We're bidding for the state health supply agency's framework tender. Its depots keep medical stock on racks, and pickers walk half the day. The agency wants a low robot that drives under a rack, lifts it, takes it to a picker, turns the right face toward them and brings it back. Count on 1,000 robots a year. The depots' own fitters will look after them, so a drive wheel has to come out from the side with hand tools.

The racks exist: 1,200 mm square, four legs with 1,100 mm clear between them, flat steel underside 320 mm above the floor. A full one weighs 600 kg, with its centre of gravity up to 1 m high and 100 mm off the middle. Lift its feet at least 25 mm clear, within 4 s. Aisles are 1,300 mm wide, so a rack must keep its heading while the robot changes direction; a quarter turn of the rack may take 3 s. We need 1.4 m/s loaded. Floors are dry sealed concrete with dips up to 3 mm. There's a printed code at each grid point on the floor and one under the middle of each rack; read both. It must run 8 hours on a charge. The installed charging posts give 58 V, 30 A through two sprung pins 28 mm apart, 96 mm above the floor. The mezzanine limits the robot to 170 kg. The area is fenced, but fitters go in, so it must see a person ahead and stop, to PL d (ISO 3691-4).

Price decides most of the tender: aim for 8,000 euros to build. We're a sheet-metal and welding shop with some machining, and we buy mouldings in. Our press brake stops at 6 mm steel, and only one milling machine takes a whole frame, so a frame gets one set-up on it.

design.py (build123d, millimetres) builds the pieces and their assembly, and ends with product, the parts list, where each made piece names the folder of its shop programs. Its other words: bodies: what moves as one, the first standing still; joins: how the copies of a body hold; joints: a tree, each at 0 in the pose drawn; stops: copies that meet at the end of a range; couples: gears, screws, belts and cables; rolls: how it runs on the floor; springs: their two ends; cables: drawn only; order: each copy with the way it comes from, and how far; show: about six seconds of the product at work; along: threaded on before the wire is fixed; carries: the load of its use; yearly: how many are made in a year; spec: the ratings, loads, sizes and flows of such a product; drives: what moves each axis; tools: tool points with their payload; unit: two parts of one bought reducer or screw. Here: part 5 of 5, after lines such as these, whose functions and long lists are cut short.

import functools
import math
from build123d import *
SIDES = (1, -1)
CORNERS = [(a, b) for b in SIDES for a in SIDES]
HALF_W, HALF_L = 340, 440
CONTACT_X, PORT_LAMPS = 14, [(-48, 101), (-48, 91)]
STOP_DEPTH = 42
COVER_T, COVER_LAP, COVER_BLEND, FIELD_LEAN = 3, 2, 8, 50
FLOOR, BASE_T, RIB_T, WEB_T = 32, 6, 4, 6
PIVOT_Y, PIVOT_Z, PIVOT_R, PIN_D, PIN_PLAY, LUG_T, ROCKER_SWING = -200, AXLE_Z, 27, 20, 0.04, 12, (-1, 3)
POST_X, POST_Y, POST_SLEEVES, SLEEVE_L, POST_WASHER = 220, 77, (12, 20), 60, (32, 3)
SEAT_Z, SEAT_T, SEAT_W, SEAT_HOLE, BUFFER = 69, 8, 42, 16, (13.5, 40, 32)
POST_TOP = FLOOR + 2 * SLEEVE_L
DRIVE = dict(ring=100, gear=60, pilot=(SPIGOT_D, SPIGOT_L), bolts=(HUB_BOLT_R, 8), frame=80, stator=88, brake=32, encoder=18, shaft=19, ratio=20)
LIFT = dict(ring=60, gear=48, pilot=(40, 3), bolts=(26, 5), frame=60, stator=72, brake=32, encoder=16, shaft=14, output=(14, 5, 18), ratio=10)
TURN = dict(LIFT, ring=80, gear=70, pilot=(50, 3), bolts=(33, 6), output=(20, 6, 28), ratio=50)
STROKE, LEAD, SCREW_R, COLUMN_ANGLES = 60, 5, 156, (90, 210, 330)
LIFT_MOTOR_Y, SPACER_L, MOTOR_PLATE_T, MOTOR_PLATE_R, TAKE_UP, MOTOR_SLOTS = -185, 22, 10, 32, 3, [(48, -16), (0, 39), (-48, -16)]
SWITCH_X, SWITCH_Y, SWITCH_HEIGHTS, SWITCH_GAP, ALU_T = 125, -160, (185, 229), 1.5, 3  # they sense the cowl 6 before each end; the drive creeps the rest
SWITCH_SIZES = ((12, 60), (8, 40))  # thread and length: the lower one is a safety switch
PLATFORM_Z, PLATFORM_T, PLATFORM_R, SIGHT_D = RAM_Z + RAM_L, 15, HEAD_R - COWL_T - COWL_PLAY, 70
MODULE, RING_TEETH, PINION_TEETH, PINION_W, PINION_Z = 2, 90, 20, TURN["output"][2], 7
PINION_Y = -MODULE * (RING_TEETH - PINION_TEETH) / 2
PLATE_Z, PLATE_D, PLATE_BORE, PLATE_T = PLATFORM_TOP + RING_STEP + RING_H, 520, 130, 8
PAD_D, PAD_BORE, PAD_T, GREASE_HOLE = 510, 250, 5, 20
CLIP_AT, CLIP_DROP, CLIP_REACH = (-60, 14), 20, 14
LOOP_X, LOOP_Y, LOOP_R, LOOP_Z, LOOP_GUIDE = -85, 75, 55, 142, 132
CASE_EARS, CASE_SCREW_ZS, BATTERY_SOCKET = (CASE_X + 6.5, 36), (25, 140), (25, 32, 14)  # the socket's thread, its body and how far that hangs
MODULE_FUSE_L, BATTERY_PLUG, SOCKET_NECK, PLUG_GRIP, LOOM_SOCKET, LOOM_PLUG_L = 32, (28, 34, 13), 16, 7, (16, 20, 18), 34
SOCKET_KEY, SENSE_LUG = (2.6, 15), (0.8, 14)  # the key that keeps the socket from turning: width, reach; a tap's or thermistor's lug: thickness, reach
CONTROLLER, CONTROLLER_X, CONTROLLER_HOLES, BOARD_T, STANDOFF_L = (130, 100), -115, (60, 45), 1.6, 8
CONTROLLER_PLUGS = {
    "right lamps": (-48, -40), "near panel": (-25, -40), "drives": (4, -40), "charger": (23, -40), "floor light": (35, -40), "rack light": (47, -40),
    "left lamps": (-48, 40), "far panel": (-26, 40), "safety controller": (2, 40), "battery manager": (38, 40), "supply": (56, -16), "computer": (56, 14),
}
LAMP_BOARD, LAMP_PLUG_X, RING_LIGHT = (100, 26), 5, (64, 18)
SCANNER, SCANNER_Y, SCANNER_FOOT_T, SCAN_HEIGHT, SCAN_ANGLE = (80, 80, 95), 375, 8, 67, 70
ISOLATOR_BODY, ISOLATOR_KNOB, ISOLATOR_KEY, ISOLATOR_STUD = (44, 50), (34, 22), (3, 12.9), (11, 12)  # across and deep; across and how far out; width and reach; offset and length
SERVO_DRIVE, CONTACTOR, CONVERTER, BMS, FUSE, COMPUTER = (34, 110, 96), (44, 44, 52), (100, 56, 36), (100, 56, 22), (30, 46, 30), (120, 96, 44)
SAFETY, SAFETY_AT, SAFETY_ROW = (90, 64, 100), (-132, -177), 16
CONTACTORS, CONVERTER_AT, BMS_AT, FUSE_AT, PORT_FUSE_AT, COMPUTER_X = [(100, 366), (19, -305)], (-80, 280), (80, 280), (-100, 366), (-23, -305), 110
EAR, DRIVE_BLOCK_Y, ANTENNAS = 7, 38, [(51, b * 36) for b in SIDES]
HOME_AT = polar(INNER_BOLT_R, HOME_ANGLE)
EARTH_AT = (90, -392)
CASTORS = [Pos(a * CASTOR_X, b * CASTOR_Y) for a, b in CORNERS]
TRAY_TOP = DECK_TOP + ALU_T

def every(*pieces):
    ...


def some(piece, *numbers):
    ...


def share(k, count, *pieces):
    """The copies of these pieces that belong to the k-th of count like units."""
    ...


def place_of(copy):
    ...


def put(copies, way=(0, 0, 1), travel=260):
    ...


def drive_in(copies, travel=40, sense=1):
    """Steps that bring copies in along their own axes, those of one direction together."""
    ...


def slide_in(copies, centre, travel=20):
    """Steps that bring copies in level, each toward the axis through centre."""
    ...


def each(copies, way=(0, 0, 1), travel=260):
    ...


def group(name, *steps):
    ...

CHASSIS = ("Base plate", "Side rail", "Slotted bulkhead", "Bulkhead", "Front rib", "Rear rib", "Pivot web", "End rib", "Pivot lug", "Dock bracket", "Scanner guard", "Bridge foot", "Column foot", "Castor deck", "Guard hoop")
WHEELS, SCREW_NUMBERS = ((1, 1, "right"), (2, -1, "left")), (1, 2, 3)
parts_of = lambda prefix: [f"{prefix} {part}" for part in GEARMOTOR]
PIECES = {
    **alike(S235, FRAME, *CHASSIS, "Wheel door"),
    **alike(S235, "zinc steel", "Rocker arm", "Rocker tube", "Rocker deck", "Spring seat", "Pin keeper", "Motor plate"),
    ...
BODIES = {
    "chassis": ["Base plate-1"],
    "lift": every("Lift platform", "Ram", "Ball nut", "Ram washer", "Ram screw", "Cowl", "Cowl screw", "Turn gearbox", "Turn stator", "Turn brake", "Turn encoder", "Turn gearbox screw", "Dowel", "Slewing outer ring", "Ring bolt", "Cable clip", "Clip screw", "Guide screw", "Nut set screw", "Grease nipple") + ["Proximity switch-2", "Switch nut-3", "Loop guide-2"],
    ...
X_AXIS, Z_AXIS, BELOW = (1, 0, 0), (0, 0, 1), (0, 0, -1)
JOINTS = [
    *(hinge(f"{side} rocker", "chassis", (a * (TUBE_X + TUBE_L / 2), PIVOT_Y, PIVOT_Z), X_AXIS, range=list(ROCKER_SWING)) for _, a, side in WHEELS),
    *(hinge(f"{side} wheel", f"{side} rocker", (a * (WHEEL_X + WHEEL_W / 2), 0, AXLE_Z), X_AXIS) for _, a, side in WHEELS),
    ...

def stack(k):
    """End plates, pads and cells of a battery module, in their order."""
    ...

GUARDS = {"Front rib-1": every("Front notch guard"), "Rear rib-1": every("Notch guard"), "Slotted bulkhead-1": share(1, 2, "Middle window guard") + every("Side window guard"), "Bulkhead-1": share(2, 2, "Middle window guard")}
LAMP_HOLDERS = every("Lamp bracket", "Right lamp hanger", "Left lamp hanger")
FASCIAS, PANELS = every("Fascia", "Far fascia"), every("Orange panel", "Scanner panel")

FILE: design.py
# The machine screws and the lock nuts go in with thread locker, which is not listed as a join
JOINS = [
    *(["Base plate-1", copy, "weld"] for copy in every(*CHASSIS[1:-4])),  # MIG fillets
    ["Guard hoop-1", "Scanner guard-1", "weld"],
    *([copy, wall, "weld"] for wall in ("Bulkhead-1", "Rear rib-1") for copy in ("Side rail-1", "Side rail-2", "Bridge foot-1")),
    *([copy, "Bulkhead-1", "weld"] for copy in some("End rib", 1, 2) + every("Castor deck")),
    *([copy, "Slotted bulkhead-1", "weld"] for copy in some("Side rail", 3, 4) + some("End rib", 3, 4) + every("Pivot lug")),
    *([f"Castor deck-{k}", f"{piece}-{k}", "weld"] for k in (1, 2) for piece in ("End rib", "Side rail")),
    *([f"Pivot web-{k}", copy, "weld"] for k in (1, 2) for copy in ("Slotted bulkhead-1", "Front rib-1", "Rear rib-1", f"Column foot-{3 - k}")),
    *(["Front rib-1", foot, "weld"] for foot in every("Column foot")),
    *([f"Rocker arm-{k}", f"{piece}-{k}", "weld"] for k, _, _ in WHEELS for piece in ("Rocker tube", "Rocker deck", "Spring seat")),
    *([standoff, f"Side rail-{k}", "press"] for k in range(1, 5) for standoff in share(k, 4, "Skirt standoff")),
    *([f"{piece}-1", f"{seat}-1", "glue"] for piece, seat in (("Grip pad", "Load plate"), ("Rating plate", "Orange panel"), ("Floor window", "Base plate"), ("Rack window", "Load plate"))),
    *([bush, f"Rocker tube-{k}", "press"] for k, _, _ in WHEELS for bush in share(k, 2, "Pivot bush")),
    *([copy, f"Wheel shaft-{k}", "press"] for k, _, _ in WHEELS for copy in share(k, 2, "Wheel bearing inner ring", "Wheel hub")),
    *([f"Tread-{k}", f"Wheel hub-{k}", "overmould"] for k, _, _ in WHEELS),
    *([f"{piece}-{k}", f"Column-{k}", "press"] for k in SCREW_NUMBERS for piece in ("Guide bush", "Wiper")),
    *([dowel, "Slewing outer ring-1", "press"] for dowel in every("Dowel")),
    *([copy, holder, "press"] for k, holder in enumerate(LAMP_HOLDERS, 1) for copy in [f"Cover nut-{k}", *some("Standoff", 2 * k - 1, 2 * k), *share(k - 2, 2, "Hanger nut")]),
    *([copy, "Electronics tray-1", "press"] for copy in some("Standoff", 9, 10, 11, 12) + every("Clinch nut")),
    *([a, b, "glue"] for k in (1, 2) for a, b in zip(stack(k), stack(k)[1:])),  # the pads are self-adhesive
    *([fascia, shell, "glue"] for fascia, shell in zip(FASCIAS, every("Shell half"))),  # transfer tape under its wings; the panel's four screws pass through both
    *([f"{lens}-1", fascia, "glue"] for fascia, pair in zip(FASCIAS, (("Right lens", "Left lens"), ("Far right lens", "Far left lens"))) for lens in pair),
    *([guard, wall, "clamp"] for wall, guards in GUARDS.items() for guard in guards),
    ["Slot guard-1", "Electronics tray-1", "clamp"],
    *([lamp, panel, "glue"] for lamp, panel in zip(every("Amber lamp", "Green lamp"), ["Port housing-1", "Port housing-1", *FASCIAS])),
]


def castor_steps(k):
    return [group(f"castor {k}", share(k, 4, "Castor plate", "Castor fork", "Castor hub", "Castor tyre"), *slide_in(share(k, 4, "Castor nut"), CASTORS[k - 1])), put([f"@castor {k}"], BELOW, 90)]


def lamp_steps(k, screws):
    return [
        group(f"lamp {k}", [LAMP_HOLDERS[k - 1]], *drive_in([f"Cover nut-{k}", *share(k - 2, 2, "Hanger nut")], 5), *drive_in(some("Standoff", 2 * k - 1, 2 * k), 12, -1)),
        put([f"@lamp {k}"], travel=140), *drive_in(screws, 35), *drive_in([f"Lamp board-{k}"], 20), *drive_in(some("Board screw", 2 * k - 1, 2 * k), 12),
    ]


def column_steps(k):
    mine = lambda *pieces: share(k, 3, *pieces)
    return [
        group(f"guide {k}", mine("Column"), put(mine("Guide bush"), travel=50), put(mine("Wiper"), travel=15)),
        group(
            f"screw {k}", mine("Ball screw", "Ball nut"), put(mine("Stop washer"), travel=20), put(mine("Stop screw"), travel=30), put(mine("Ram"), travel=90), *drive_in(mine("Nut set screw", "Grease nipple"), 15),
            put(mine("Bearing retainer"), BELOW, 70), *(put(list(pair), BELOW, 60) for pair in zip(mine("Screw bearing inner ring"), mine("Screw bearing outer ring"))), put(mine("Lock nut"), BELOW, 40),
        ),
        put([f"@screw {k}"]), put(mine("Retainer screw"), BELOW, 60), put([f"@guide {k}"]), put(mine("Tie screw"), travel=180), put(mine("Screw sprocket"), BELOW, 40), put([f"Shaft end washer-{k}"], BELOW, 15), put([f"Shaft end screw-{k}"], BELOW, 20),
    ]


def drive_steps(k, a):
    mine, out, inboard = lambda *pieces: share(k, 2, *pieces), (a, 0, 0), (-a, 0, 0)
    return [
        group(f"wheel {k}", mine("Wheel hub"), {"put": mine("Tread"), "in_place": "poured"}),  # injected round the hub in a mould
        group(
            f"hub {k}", mine("Hub housing"), *(put(list(pair), inboard, 40) for pair in zip(mine("Wheel bearing inner ring")[::-1], mine("Wheel bearing outer ring")[::-1])),
            put(mine("Wheel shaft"), inboard, 90), put(mine("Drive key"), travel=20), put(mine("Wheel spacer"), out, 40), put(mine("Wheel key"), travel=20),
            put([f"@wheel {k}"], out, 90), put(mine("Wheel washer"), out, 30), *drive_in(mine("Wheel bolt"), 40),  # pressed on, with the stub's end on the anvil
        ),
        group(
            f"rocker {k}", mine("Rocker arm"), put(mine("Rocker tube"), out, 70), put(mine("Rocker deck"), BELOW, 20), put(mine("Spring seat"), inboard, 20), *drive_in(mine("Pivot bush"), 30),
            *castor_steps(k + 2), put(share(k + 2, 4, "Castor screw"), travel=35),
        ),
        group(f"pin {k}", mine("Pivot pin"), put(mine("Pin keeper"), (0, 1, 0), 10)),
        put(mine("Rocker buffer")), put([f"@rocker {k}"]), put([f"@pin {k}"], out, 160), *drive_in(mine("Keeper screw"), 20),
        *each(mine("Lower sleeve", "Upper sleeve", "Wheel spring", "Post washer", "Post screw"), travel=180),
        # The gearmotor is lowered between the webs and pushed out through its window onto the arm; the hub with its wheel comes in from the side, and is screwed on through the wheel.
        {"put": mine(*parts_of("Drive")), "path": [[-a * 78, 0, 0], [0, 0, 200]]},
        put([f"@hub {k}"], out, 130), *drive_in(mine("Hub screw"), 100),
        put(mine("Wheel door"), out, 20), *drive_in(mine("Door screw"), 20),
    ]


def battery_steps(k):
    mine = lambda *pieces: share(k, 2, *pieces)
    return [
        # The stack is pressed to its length and linked. The socket comes with all its leads, which are screwed to the poles while the stack is open.
        # Tray and lid then hold the stack so; the lid goes over the socket's neck, and the nut draws the socket up to it.
        group(
            f"battery {k}", stack(k)[:1], *each(stack(k)[1:], X_AXIS, 20), put(mine("Cell link", "Module fuse", "Battery lug"), travel=30), put(mine("Tap lug", "Thermistor"), travel=30), put(mine("Cell screw"), travel=30),
            put(mine("Battery socket"), travel=30), {"put": mine("Cell liner"), "in_place": "wound"}, put(mine("Battery tray"), BELOW, 180), put(mine("Battery lid"), travel=130),
            put(mine("Battery socket nut"), travel=25), *drive_in(mine("Battery lid screw"), 15),
        ),
        put([f"@battery {k}"]),
    ]


def end_steps(k, lenses, port_steps, middle, screws):
    mine, out = lambda *pieces: share(k, 2, *pieces), (0, 2 * k - 3, 0)
    return [
        group(
            f"fascia {k}", [FASCIAS[k - 1]], put(lenses, out, 160), *port_steps, *drive_in(mine("Stop collar", "Stop head"), 50), *drive_in(mine("Stop nut"), 45),
            *drive_in(mine("Reset button", "Service socket"), 30), *drive_in(middle, 30), *drive_in(mine("Button nut", "Socket nut"), 30), *drive_in([f"Green lamp-{k + 1}"], 15, -1),
        ),
        group(f"end {k}", mine("Shell half"), put([f"@fascia {k}"], out, 220), put([PANELS[k - 1]], out, 70), *drive_in(mine("Panel screw"), 20)),
        put([f"@end {k}"], out, 460),
        *drive_in(screws, 15), {"put": mine("Loom plug"), "path": [[0, 45 * out[1], 0], [0, 0, 150]]},
    ]


ORDER = [
    {"put": ["Base plate-1"]},
    put(every("Front rib", "Rear rib", "Slotted bulkhead", "Bulkhead", "Dock bracket", "Scanner guard")), put(every("Pivot web", "Pivot lug", "End rib", "Guard hoop")), put(every("Bridge foot", "Column foot")),
    *(step for k, (a, _) in enumerate(CORNERS, 1) for step in (group(f"rail {k}", [f"Side rail-{k}"], *drive_in(share(k, 4, "Skirt standoff"), 15, -1)), put([f"@rail {k}"], (a, 0, 0), 30))), put(every("Castor deck")),
    # The guards are cut from a coil and pressed on round their openings
    *({"put": [guard], "in_place": "wound"} for guards in GUARDS.values() for guard in guards),
    *(step for k in (1, 2) for step in castor_steps(k) + lamp_steps(k, share(k, 4, "Castor screw"))),
    *(step for k, a, _ in WHEELS for step in drive_steps(k, a) + lamp_steps(k + 2, share(k, 2, "Hanger screw"))),
    *(step for k in SCREW_NUMBERS for step in column_steps(k)),
    *(put(share(k, 2, "Idler hub", "Idler sprocket")) for k in (1, 2)), put(every("Idler screw", "Spacer")),
    group("lift drive", every(*parts_of("Lift")), put(every("Motor plate"), BELOW, 40), *drive_in(every("Lift gearbox screw"), 25), put(every("Motor sprocket"), BELOW, 25), put(["Shaft end washer-4"], BELOW, 10), put(["Shaft end screw-4"], BELOW, 20)),
    # With all three rams down on their retainers, the chain is drawn round the sprockets and closed by its connecting link.
    put(["@lift drive"]), {"put": every("Lift chain"), "in_place": "threaded"}, *drive_in(every("Tension screw"), 25), put(every("Washer")), put(every("Motor plate screw")), put(every("Hatch plug"), BELOW, 15),
    put(every("Chain guard")), put(every("Chain guard screw")),
    # Each lens filter is turned until the ring light's mirror image goes out, and locked.
    group(
        "cameras", every("Camera bridge"), *drive_in(every("Camera"), 100), *drive_in(every("Camera screw"), 100), *drive_in(every("Ring light"), 60),
        *(step for piece in ("Light spacer", "Light polariser", "Light screw", "Lens filter") for step in drive_in(every(piece), 20)),
    ),
    group("switches", every("Switch bracket"), *drive_in(["Lift safety switch-1", "Proximity switch-1"], 45, -1), *drive_in(every("Safety switch nut") + some("Switch nut", 1, 2), 35)),
    group("scanner", every("Scanner foot"), put(every("Laser scanner"), travel=20), *drive_in(every("Scanner screw"), 20)),
    put(every("Floor window")), put(["@cameras"]), put(["@scanner"]), put(["@switches"]), put(["Loop guide-1"]), put(every("Bracket screw", "Scanner foot screw")),
    group(
        "contacts", every("Contact block"), *drive_in(every("Charge contact"), 40), *drive_in(some("Contact nut", 1, 3), 20), *drive_in(every("Contact lug"), 20), *drive_in(some("Contact nut", 2, 4), 20),
        *drive_in(every("Contact mount"), 20, -1), *drive_in(every("Block screw"), 25),
    ),
    put(["@contacts"], (0, -1, 0), 50), *drive_in(every("Mount screw"), 15),
    *battery_steps(1), *battery_steps(2), put(every("Battery screw"), travel=190),
    put(every("Servo drive", "Contactor", "Converter", "Battery manager", "Main fuse", "Port fuse", "Safety controller", "Earth lug")), put(every("Unit screw")[:-2] + every("Earth screw"), travel=110),
    group(
        "tray", every("Electronics tray"), {"put": every("Slot guard"), "in_place": "wound"}, put(some("Standoff", 9, 10, 11, 12) + every("Clinch nut"), BELOW, 12), put(every("Computer", "Controller board"), travel=20),
        put(every("Unit screw")[-2:] + some("Board screw", 9, 10, 11, 12) + every("Antenna"), travel=60),
    ),
    put(["@tray"], travel=140), put(every("Tray screw"), travel=20), *drive_in(every("Loom socket"), 20, -1), *drive_in(every("Loom socket nut"), 20),
    put(every("Isolator"), (0, -1, 0), 15), *drive_in(every("Isolator nut"), 15), *drive_in(every("Isolator knob"), 15),
    group("slewing ring", every("Slewing outer ring", "Slewing inner ring"), put(every("Dowel"), BELOW, 20), *drive_in(every("Home flag"), 15)),
    group(
        "head", every("Lift platform"), put(every(*parts_of("Turn")), BELOW, 50), put(every("Turn gearbox screw"), travel=30), *each(["Pinion-1", "Pinion washer-1", "Shaft end screw-5"], travel=30),
        put(["Cable clip-1", "Loop guide-2"], BELOW, 40), put(every("Clip screw", "Guide screw"), BELOW, 40),
        put(["Proximity switch-2"], BELOW, 25), put(["Switch nut-3"], BELOW, 35), put(["@slewing ring"], travel=40), *drive_in(every("Ring bolt")), put(every("Cowl"), BELOW, 220), *drive_in(every("Cowl screw"), 12),
    ),
    # The rams' screws are tightened with the head run right down.
    put(["@head"]), put(every("Ram washer"), travel=60), put(every("Ram screw"), travel=60),
    put(every("Load plate"), travel=20), put(every("Plate screw"), travel=35), put(every("Grip pad", "Rack window"), travel=10),
    group("port", every("Port housing"), *drive_in(["Amber lamp-1", "Green lamp-1"], 20, -1)),
    *end_steps(1, every("Right lens", "Left lens"), [put(["@port"], (0, 1, 0), 40), *drive_in(every("Port screw"), 15)], every("Key switch", "Key knob"), every("Shell screw")[:2] + every("Side strip")), *drive_in(every("Strip screw"), 15),
    *end_steps(2, every("Far right lens", "Far left lens"), [], every("Sounder"), every("Shell screw")[2:]),
    put(every("Drain strap"), BELOW, 15), *drive_in(every("Strap screw"), 15),
    # The battery is plugged in last, with the isolator off. The covers slide in under the load plate, which stays on for service.
    put(every("Battery plug"), travel=30), *drive_in(every("Rating plate"), 10),
    *({"put": [cover], "path": [[0, 0, 10], [0, b * 540, 0]]} for b, cover in zip(SIDES, every("Far top cover", "Near top cover"))), put(every("Cover screw"), travel=20),
]

# ---------------------------------------------------------------- harness

BEND = 3.3  # radius of a cable's bends, in diameters
LOW, MID, HIGH, OVER, HEAD_Z = 147, 160, 168, 186, PLATFORM_Z - CLIP_DROP  # the layers of the cable ways, the run over the left web, and that under the head
BLOCK, SOCKET, TERMINALS = FLOOR + SERVO_DRIVE[2] + 8, TRAY_TOP + COMPUTER[2] + 4, FLOOR + SAFETY[2] + 8


def point_on(copy, x, y, z):
    return tuple((place_of(copy) * Pos(x, y, z)).position)


def riding(body, *points):
    return [(body, p) for p in points]


def lead(d, colour, *corners):
    """A cable in straight runs with bends between them; a corner is on the chassis unless it names a body."""
    corners = [(c[0], Vector(c[1])) if isinstance(c[0], str) else ("chassis", Vector(c)) for c in corners]
    runs = [(b - a).normalized() for (_, a), (_, b) in zip(corners, corners[1:])]
    through = [(*corners[0], runs[0])]
    for (body, corner), before, after in zip(corners[1:], runs, runs[1:]):
        reach = BEND * d * math.tan(math.radians(before.get_angle(after)) / 2)
        through += [(body, corner - before * reach, before), (body, corner + after * reach, after)]
    through.append((*corners[-1], runs[-1]))
    return {"d": d, "finish": f"{colour} rubber", "through": [[body, [round(v, 2) for v in p], [round(v, 3) for v in way]] for body, p, way in through]}


def plug(name, z=HIGH):
    """Up from a plug of the controller to the height z."""
    x, y, top = point_on("Controller board-1", *CONTROLLER_PLUGS[name], BOARD_T)
    return [(x, y, top), (x, y, z)]


def drive_block(k, block, x=0, y=0, z=HIGH):
    """Down from the height z into a block of servo drive k: 1 for the motor, 0 for signals, -1 for power."""
    x, y, _ = point_on(f"Servo drive-{k}", x - 2, y + block * DRIVE_BLOCK_Y, 0)
    return [(x, y, z), (x, y, BLOCK)]


def lamp_plug(k, a):
    """In through a lamp bracket's hole and up to one of its board's two plugs."""
    return [point_on(f"Lamp board-{k}", a * x, y, z) for x, y, z in ((3, -32, -50), (3, -32, 4), (LAMP_PLUG_X, -LAMP_BOARD[1] / 2 + 2, 2))]


def terminal(copy, x=0, y=0, clear=22):
    """From behind onto the back of a part in a fascia."""
    back = {"Stop collar": STOP_DEPTH, "Green lamp": 4, "Amber lamp": 4}.get(copy.rpartition("-")[0], 22)
    return [point_on(copy, x, y, -back - clear), point_on(copy, x, y, -back)]


def panel_loom(k, middle, beyond, *over):
    """The loom arrives at the reset button and runs on from part to part; at the far end it passes over the isolator."""
    hops = [(f"Reset button-{k}", (4, 0), middle, (-4, 0), ()), (f"Reset button-{k}", (3, 4), f"Green lamp-{k + 1}", (0, 0), over[:1]), (middle, (0, -4), beyond, (0, 2), over)]
    grey = [lead(1.5, "grey", *terminal(a, *p, 10)[::-1], *way, *terminal(b, *q, 14)) for a, p, b, q, way in hops]
    return [*grey, lead(3, "yellow", *terminal(middle, 4, 0)[::-1], *((x, y - 4, z) for x, y, z in over), *terminal(f"Stop collar-{k}", clear=14))]


def sense_leads(k):
    """Inside module k: a wire from each tap and two from each thermistor to the socket's signal poles."""
    wires = [*((lug, 0, "white") for lug in share(k, 2, "Tap lug")), *((lug, b * 0.8, "blue") for lug in share(k, 2, "Thermistor") for b in SIDES)]
    centre, reach = place_of(f"Battery socket-{k}").position, SENSE_LUG[1]
    for n, (lug, y, colour) in enumerate(wires):
        bend = Vector(point_on(lug, reach + 2.5, y, 8 + 2 * (n % 3)))
        above = Vector(centre.X, centre.Y, bend.Z)
        yield lead(1.2, colour, point_on(lug, reach, y, 1.5), tuple(bend), tuple(above + (bend - above).normalized() * BATTERY_SOCKET[1] / 2))


def isolator_stud(b, clear):
    """From behind onto the isolator's upper (1) or lower (-1) stud."""
    return [point_on("Isolator-1", 0, b * ISOLATOR_STUD[0], -ISOLATOR_BODY[1] - ISOLATOR_STUD[1] - z) for z in (clear, 0)]


def wheel_leads(k, a, side):
    ways = {1: [(51, -141, 159), (-50, -141, 159), (-80, -141, 154), (-104, -161, 154), (-104, -161, TERMINALS)], -1: [(-51, -120, 153), (-51, -152, 154), (-97, -161, 154), (-97, -161, TERMINALS)]}
    return [
        lead(7.5, "orange", *riding(f"{side} rocker", (a * 98, 0, LOW), (a * 71, 0, LOW)), (a * 71, -160, LOW), (a * 64 - 2, -225, BLOCK - 4), (a * 64 - 2, -254, BLOCK - 4)),
        lead(5, "green", *riding(f"{side} rocker", (a * 56, -14, 139), (a * 56, -45, 139), (a * 56, -85, LOW)), (a * 56, -160, LOW), (a * 53 - 2, -225, BLOCK - 4), (a * 53 - 2, -254, BLOCK - 4)),
        lead(4, "yellow", *riding(f"{side} rocker", (a * 54, 7, 144), (a * 54, 7, 158), (a * 51, -40, 158)), *ways[a]),
    ]


def head_lead(d, colour, lane, start, end):
    """Through the clip under the head, down its guide, round the rolling loop, up the standing guide and along the left web to the turntable's drive."""
    y, clip, out = LOOP_Y + lane, CLIP_AT[0] - 0.7 * lane, -210 - lane
    down = lead(d, colour, *riding("lift", *start, (clip, -20, HEAD_Z), (clip, 20, HEAD_Z), (LOOP_X + LOOP_R, y, HEAD_Z), (LOOP_X + LOOP_R, y, PLATFORM_Z - LOOP_GUIDE + 7)))
    up = lead(d, colour, (LOOP_X - LOOP_R, y, LOOP_Z), (LOOP_X - LOOP_R, y, OVER), (out, y, OVER), (out, -150, OVER), (out + 55, -205, OVER), *end)
    return {**down, "through": [*down["through"], ["chassis", [LOOP_X, y, LOOP_Z - LOOP_R], [-1, 0, 0]], *up["through"]]}


def from_battery(k, x, y=242):
    """Out of a battery's plug and over the bulkhead: x = -8 is plus, 8 minus, 0 the cell taps."""
    start = point_on(f"Battery plug-{k}", x, BATTERY_PLUG[1], 1 + BATTERY_PLUG[2] / 2)
    return [start, (start[0], y, start[2])]


def to_safety(x, z, row, terminal_x):
    """Along the left cable way at x and z, and down into one of the safety controller's two rows of terminals."""
    y = SAFETY_AT[1] + row * SAFETY_ROW
    return [(x, y, z), (terminal_x, y, z), (terminal_x, y, TERMINALS)]


def loom_socket(k, x, y, clear=26):
    return [point_on(f"Loom socket-{k}", x, y, -LOOM_SOCKET[2] - z) for z in (clear, 0)]


# Rails
#   51.2 V, 30 Ah: 16 cells in two closed modules, each with an 80 A fuse on its pole and a plug; plus through the isolator, whose knob is in the far end, and then the 63 A fuse; minus through the battery manager, which the key switches on; 10 mm2, red and black.
#   Drive bus, 51.2 V, 60 A for seconds: through the main contactor to the four servo drives, 6 mm2 from drive to drive.
#   Charging, 58 V, 30 A: from the port's contacts through the 40 A fuse and the charge contactor, open until the controller measures a charger, to the fused side of the main contactor.
#   24 V, 8 A: from the converter to the controller, which fuses it and makes 3.3 V. The converter hangs on the battery by the 10 A fuse and on the port by the 5 A fuse, each through a diode, so a charger wakes a flat robot.
#   24 V of the drives, 3 A, on a fuse of its own in the controller: their logic, the encoders, the four brakes and the two proximity switches; it stays on through a stop. Violet cable.
# Loads and inputs
#   Wheel motors (20 A, 45 A peak), lift and turntable motors (11 A, 30 A peak) and their brakes: servo drives 2, 3, 1 and 4, orange cables.
#   Encoders: the same drives, green cables. Upper lift switch: drive 1, which has the lower one's state from the safety controller. Turntable home switch: drive 4.
#   Drives, battery manager and computer: CAN from the controller, violet cables. Cameras: USB from the computer. There is no fan.
#   Cells: nine fused taps and two thermistors with one return fill each module's 12 signal poles; a white lead of 12 cores takes them to the battery manager.
#   Key, sounder, pilot lamps, service sockets: panel looms, which part at a plug in each bulkhead. Amber corner lamps (a left and a right pair), ring lights, charge contactor: the controller's low-side drivers.
# Stopping, yellow cables; no part of it passes through the controller's program
#   Both contacts of each stop button, the reset buttons and the scanner's two outputs go to the safety controller, which also feeds the scanner.
#   So do the second outputs of both wheel encoders and the two of the lift's safety switch. By speed, direction and lift it chooses the scanner's field over the same lead:
#     lift down: 880 wide, which passes between a rack's legs; otherwise: 1400 wide, less the shadows of the carried rack's legs;
#     0.3, 0.7 or 1.7 m ahead of the nose or the rack, up to 0.3, 0.8 or 1.57 m/s (0.15 s to respond, 1 m/s2, 0.2 m to spare).
#   The scanner doesn't see back or aside: it stops the robot if a wheel passes 0.3 m/s in reverse, or 0.18 m/s in a spin (0.3 at the corners), and the sounder and lamps warn of these moves.
#   To stop, it has the drives ramp down at 1 m/s2; after that fixed time it opens both channels of safe torque off and the main contactor, whose mirror contact it checks before a reset. The brakes close then.
#   The key's third position opens the two wheel brakes for pushing; with a flat battery, 24 V for that comes in at a service socket.
# The looms are tied to the holes beside the cable ways and end in the keyed plugs of their units; ties and these plugs are not drawn
CABLES = [
    # battery and power
    *(lead(7, colour, *(point_on(f"{end}-{k}", x, 0, 0.75) for x in (tip, 48)), point_on(f"Battery socket-{k}", a * 13, -9, -10)) for k in (1, 2) for end, tip, a, colour in (("Module fuse", MODULE_FUSE_L, -1, "red"), ("Battery lug", 20, 1, "black"))),
    lead(7, "red", *from_battery(2, 8, 250), *from_battery(1, -8, 250)[::-1]),
    lead(7, "red", *from_battery(2, -8, 262), (-110, 274, 219), *isolator_stud(1, 50)),
    lead(7, "red", *isolator_stud(-1, 40)[::-1], (-25, 286, 169), (-25, 286, 96), (-100, 325, 96), (-100, 380, 96), (-100, 380, 70)),
    lead(7, "black", *from_battery(1, 8, 246), (184, 290, 180), (184, 356, 135), (134, 388, 135), (134, 388, 58), (138, 280, 58), (110, 280, 58)),
    lead(7, "red", (-93, 352, 66), (-50, 322, 66), (10, 322, 66), (52, 322, 89), (81, 366, 89)),
    lead(7, "red", (112, 356, 88), (112, 320, 88), (94, 250, 88), (94, 205, 88), (94, 150, HIGH), (94, -290, HIGH), *drive_block(1, -1, 6, 7)),
    lead(7, "black", (85, 273, 60), (85, 205, 60), (85, 150, HIGH), (85, -290, HIGH), *drive_block(2, -1, 0, -7, HIGH + 14)),
    *(lead(5, colour, *drive_block(k, -1, -6, y, 154)[::-1], *drive_block(k + 1, -1, 6, y, 154)) for k in (1, 2, 3) for colour, y in (("red", 7), ("black", -7))),
    lead(6, "red", (88, 356, 88), (88, 320, 88), (76, 250, 88), (76, 205, 88), (76, 150, HIGH), (76, -250, HIGH), (31, -299, HIGH), (31, -299, 92)),
    lead(6, "red", (7, -312, 92), (7, -312, 115), (-26, -288, 115), (-26, -288, 70)),
    lead(6, "red", (-26, -321, 70), (-26, -321, 145), point_on("Contact lug-2", 49, 0, 0.75), point_on("Contact lug-2", 20, 0, 0.75)),
    lead(6, "black", (46, -343, BLOCK - 4), (CONTACT_X, -343, BLOCK - 4), point_on("Contact lug-1", 49, 0, 0.75), point_on("Contact lug-1", 20, 0, 0.75)),
    lead(3, "red", (-18, -293, 70), (-18, -293, 176), (69, -262, 176), (69, -238, HIGH), (69, 150, HIGH), (69, 205, 88), (69, 250, 88), (-60, 250, 88), (-60, 273, 73)),
    lead(3, "green", point_on("Earth lug-1", 20, 0, 0.75), (125, EARTH_AT[1], 45), (125, -378, 60), (118, -360, 60)),
    lead(3, "red", (-100, 346, 66), (-100, 320, 72), (-100, 287, 72)),
    lead(3, "black", (50, 284, 58), (20, 284, 58), (-20, 284, 72), (-50, 284, 72)),
    lead(4, "red", *plug("supply", 150), (-12, 270, 150), (-12, 270, 72), (-50, 276, 72)),
    *(cable for k in (1, 2) for cable in sense_leads(k)),
    lead(5, "white", *from_battery(1, 0, 238), (165, 238, 120), (26, 238, 120), (26, 272, 120), (26, 272, 58), (50, 276, 58)),
    lead(5, "white", *from_battery(2, 0, 238), (-165, 238, 120), (8, 238, 120), (8, 281, 120), (8, 281, 84), (60, 284, 84), (60, 284, 62)),
    # motors, encoders and their switches
    *(cable for wheel in WHEELS for cable in wheel_leads(*wheel)),
    lead(7, "orange", (38, LIFT_MOTOR_Y, 181), (38, LIFT_MOTOR_Y, 212), *drive_block(1, 1, 6, 3, 214)),
    lead(5, "green", (29, -192, 223), (29, -245, 223), *drive_block(1, 1, -5, -8, 205)),
    lead(3, "grey", point_on("Proximity switch-1", 0, 0, -40), (SWITCH_X, -240, SWITCH_HEIGHTS[1]), *drive_block(1, 0, 9, -2, 205)),
    # The head's three cables are of drag-chain grade; their loop keeps 7.5 diameters of radius over the whole stroke.
    head_lead(7, "orange", -7, [(-38, PINION_Y, 179), (-38, PINION_Y, 200), (-46, PINION_Y, 232), (-46, PINION_Y, HEAD_Z)], [(-148, -240, OVER), *drive_block(4, 1, 0, -4, OVER)]),
    head_lead(5, "green", 1, [(-30, -77, 115), (-42, -99, 115), (-42, -99, HEAD_Z)], [(-156, -262, OVER), *drive_block(4, 0, -5, 6, OVER)]),
    head_lead(3, "grey", 7, [point_on("Proximity switch-2", 0, 0, -40), (*HOME_AT, 244), (0, 50, 244), (-30, 42, 250), (-48, -40, 258), (-64, -44, HEAD_Z)], [(-162, -275, OVER), *drive_block(4, 0, -5, -7, OVER)]),
    # control
    lead(5, "violet", *plug("drives", 178), (-68, 259, 178), (-68, 240, 172), (-68, 210, HIGH), (-68, -260, HIGH), *drive_block(3, 0, 0, 8)),
    *(lead(4, colour, *drive_block(k, 0, -7, y, 151)[::-1], *drive_block(k + 1, 0, 7, y, 151)) for k in (1, 2, 3) for colour, y in (("violet", -3), ("yellow", -9))),
    lead(5, "violet", *plug("computer", SOCKET), (COMPUTER_X - 43, 313, SOCKET)),
    lead(3, "violet", *plug("battery manager", 138), (-45, 322, 138), (29, 304, 138), (29, 291, 125), (29, 291, 92), (80, 306, 58), (80, 287, 58)),
    lead(3, "blue", *plug("charger"), (-61, 234, HIGH), (-61, -238, HIGH), (10, -262, HIGH), (10, -262, 70), (10, -283, 70)),
    lead(4, "black", (0, 16, 146), (0, 42, 146), (50, 70, 150), (50, 215, 150), (71, 245, SOCKET), (71, 264, SOCKET)),
    lead(4, "black", (16, 0, 100), (37, 0, 100), (37, 52, 100), (57, 62, 150), (57, 215, 150), (79, 245, SOCKET), (79, 264, SOCKET)),
    # stopping
    lead(4, "grey", *plug("safety controller", 186), (-89, 240, HIGH), *to_safety(-89, HIGH, -1, -150)),
    lead(4, "yellow", *loom_socket(2, -3, 4)[::-1], (-95, 140, HIGH), *to_safety(-95, HIGH, 1, -160)),
    lead(4, "yellow", *loom_socket(1, -4, 3, 45)[::-1], (-168, -161, 196), (-168, -161, TERMINALS)),
    lead(4, "yellow", point_on("Lift safety switch-1", 0, 0, -SWITCH_SIZES[0][1]), (SWITCH_X, -244, SWITCH_HEIGHTS[0]), (40, -244, 177), (-165, -244, 177), (-165, -193, 177), (-165, -193, TERMINALS)),
    lead(6, "yellow", (0, SCANNER_Y - SCANNER[1] / 2, 78), (-4, 292, 78), (-4, 292, 151), (-101, 303, 151), (-95, 240, MID), *to_safety(-95, MID, 1, -135)),
    lead(3, "yellow", (78, 352, 70), (66, 326, 78), (18, 292, 78), (18, 292, 143), (-2, 302, 143), (-88, 298, 143), (-88, 240, MID), *to_safety(-88, MID, -1, -120)),
    lead(4, "yellow", (-135, -193, TERMINALS), (-135, -193, HIGH), (-135, -250, HIGH), *drive_block(4, 0, 6, 6)),
    # lamps and panels
    lead(3, "white", *plug("rack light", 152), (-52, 232, 152), (-52, 48, 152), (0, 48, 171), (44, 36, 171), (44, 0, 171), (28, 0, 171)),
    lead(3, "white", *plug("floor light", 152), (-58, 232, 152), (-58, 52, 152), (-39, 52, 76), (-39, 0, 76), (-28, 0, 76)),
    lead(3, "white", *plug("left lamps", 155), *lamp_plug(2, -1)),
    lead(3, "white", *lamp_plug(2, 1)[::-1], (-150, 244, 155), (-82, 244, 155), (-82, 210, HIGH), (-82, -240, HIGH), (-104, -243, 150), (-150, -243, 150), *lamp_plug(4, -1)),
    lead(3, "white", *plug("right lamps", 176), (-100, 234, 180), (150, 234, 180), *lamp_plug(1, -1)),
    lead(3, "white", *lamp_plug(1, 1)[::-1], (150, 240, HIGH), (63, 240, HIGH), (63, 210, HIGH), (63, -210, HIGH), (63, -240, 156), (150, -240, 156), *lamp_plug(3, -1)),

    lead(5, "grey", *plug("near panel", 151), (-75, 236, 151), (-75, 200, HIGH), (-75, -150, HIGH), *loom_socket(1, 0, -3, 22)),
    lead(4, "grey", *plug("far panel", 210), (-100, 172, 210), *loom_socket(2, 3, -3, 34)),
    lead(6, "grey", *(point_on("Loom plug-1", 0, 0, z) for z in (LOOM_PLUG_L, 70)), *terminal("Reset button-1", -3, 2)),
    lead(6, "grey", *(point_on("Loom plug-2", 0, 0, z) for z in (LOOM_PLUG_L, 62)), (-20, 325, 208), (40, 340, 208), *terminal("Reset button-2", -3, clear=30)),
    *panel_loom(1, "Key switch-1", "Service socket-1"), *panel_loom(2, "Service socket-2", "Sounder-1", (36, 396, 210), (-36, 396, 210)),
    *(lead(1.5, "grey", *terminal("Reset button-1", x, -4, 12)[::-1], (-48 - 2 * x, -400, 165), (-48 - 2 * x, -410, 120), *terminal(lamp, clear=7)) for x, lamp in ((0, "Amber lamp-1"), (2, "Green lamp-1"))),
]

product = {
    "name": "Shelf-lifting warehouse robot",
    "yearly": 1000,
    "pieces": PIECES,
    "bodies": BODIES,
    "joins": JOINS,
    "joints": JOINTS,
    "stops": [
        {"joint": "lift", "at": 0, "between": ["Ball nut-1", "Stop washer-1"]},
        {"joint": "lift", "at": -STROKE, "between": ["Ram-1", "Bearing retainer-1"]},
        *({"joint": f"{side} rocker", "at": angle, "between": [f"Spring seat-{k}", stop]} for k, _, side in WHEELS for angle, stop in zip(ROCKER_SWING, share(k, 2, "Rocker buffer", "Upper sleeve"))),
    ],
    "springs": [{"copy": f"Wheel spring-{k}", "from": [f"{side} rocker", [a * POST_X, POST_Y, SEAT_Z + SEAT_T]], "to": ["chassis", [a * POST_X, POST_Y, POST_TOP]]} for k, a, side in WHEELS],
    "couples": [
        *({"follows": f"{side} rotor", "drive": f"{side} wheel", "ratio": DRIVE["ratio"], "between": [f"Drive rotor-{k}", f"Drive carrier-{k}"], "unit": True} for k, _, side in WHEELS),
        {"follows": "screw 1", "drive": "lift", "ratio": -360 / LEAD, "between": ["Ball screw-1", "Ball nut-1"], "unit": True},
        *({"follows": f"screw {k}", "drive": "screw 1", "between": [f"Screw sprocket-{k}", "Screw sprocket-1"], "belt": "Lift chain-1", "ratio": 1} for k in (2, 3)),
        *({"follows": f"idler {k}", "drive": "screw 1", "between": [f"Idler sprocket-{k}", "Screw sprocket-1"], "belt": "Lift chain-1", "crossed": True, "ratio": -1} for k in (1, 2)),
        {"follows": "lift sprocket", "drive": "screw 2", "between": ["Motor sprocket-1", "Screw sprocket-2"], "belt": "Lift chain-1", "ratio": 1},
        {"follows": "lift rotor", "drive": "lift sprocket", "ratio": LIFT["ratio"], "between": ["Lift rotor-1", "Lift carrier-1"], "unit": True},
        {"follows": "pinion", "drive": "turntable", "ratio": RING_TEETH / PINION_TEETH, "between": ["Pinion-1", "Slewing inner ring-1"]},
        {"follows": "turn rotor", "drive": "pinion", "ratio": TURN["ratio"], "between": ["Turn rotor-1", "Turn carrier-1"], "unit": True},
    ],
    "drives": [
        # 750 W through 20:1; the gearbox limits the peak
        *({"joint": f"{side} wheel", "by": [f"Drive stator-{k}", f"Drive rotor-{k}"], "rated": 43, "peak": 100, "speed": 900, "brake": True} for k, _, side in WHEELS),
        # 400 W through 10:1, the chain and three screws of 5 lead; the drive's current limit sets the force
        {"joint": "lift", "by": ["Lift stator-1", "Lift rotor-1"], "rated": 9000, "peak": 15000, "speed": 25, "brake": True},
        # 400 W through 50:1 and 4.5:1; the peak is 67 N m and 3.6 kN on the gearbox's shaft, and a stop by the brake 75 N m
        {"joint": "turntable", "by": ["Turn stator-1", "Turn rotor-1"], "rated": 190, "peak": 300, "speed": 72, "brake": True},
    ],
    "tools": [{"on": "Load plate-1", "at": [0, 0, PLATE_Z + PLATE_T + PAD_T], "payload_kg": 600}],
    "rolls": {"along": [0, 1, 0], "wheels": [*([f"{side} wheel", f"Tread-{k}"] for k, _, side in WHEELS), *([f"castor wheel {k}", *share(k, 4, "Castor tyre")] for k in range(1, 5))]},
    "cables": CABLES,
    "order": ORDER,
    "carries": [{"on": ["Grip pad-1"], "newtons": 5900}],
    "show": [{"move": {"lift": -STROKE}, "seconds": 1}, {"move": {"roll": 500}, "seconds": 1.2}, {"move": {"lift": 0}, "seconds": 1.5}, {"move": {"turntable": 90}, "seconds": 1.5}, {"move": {"roll": 1100}, "seconds": 1.3}],
    "spec": {"size": [2 * (HALF_W + COVER_LAP), 896, PLATE_Z + PLATE_T + PAD_T], "grams": 150000, "volts": 51.2, "watts": 190, "run_hours": 8},
}
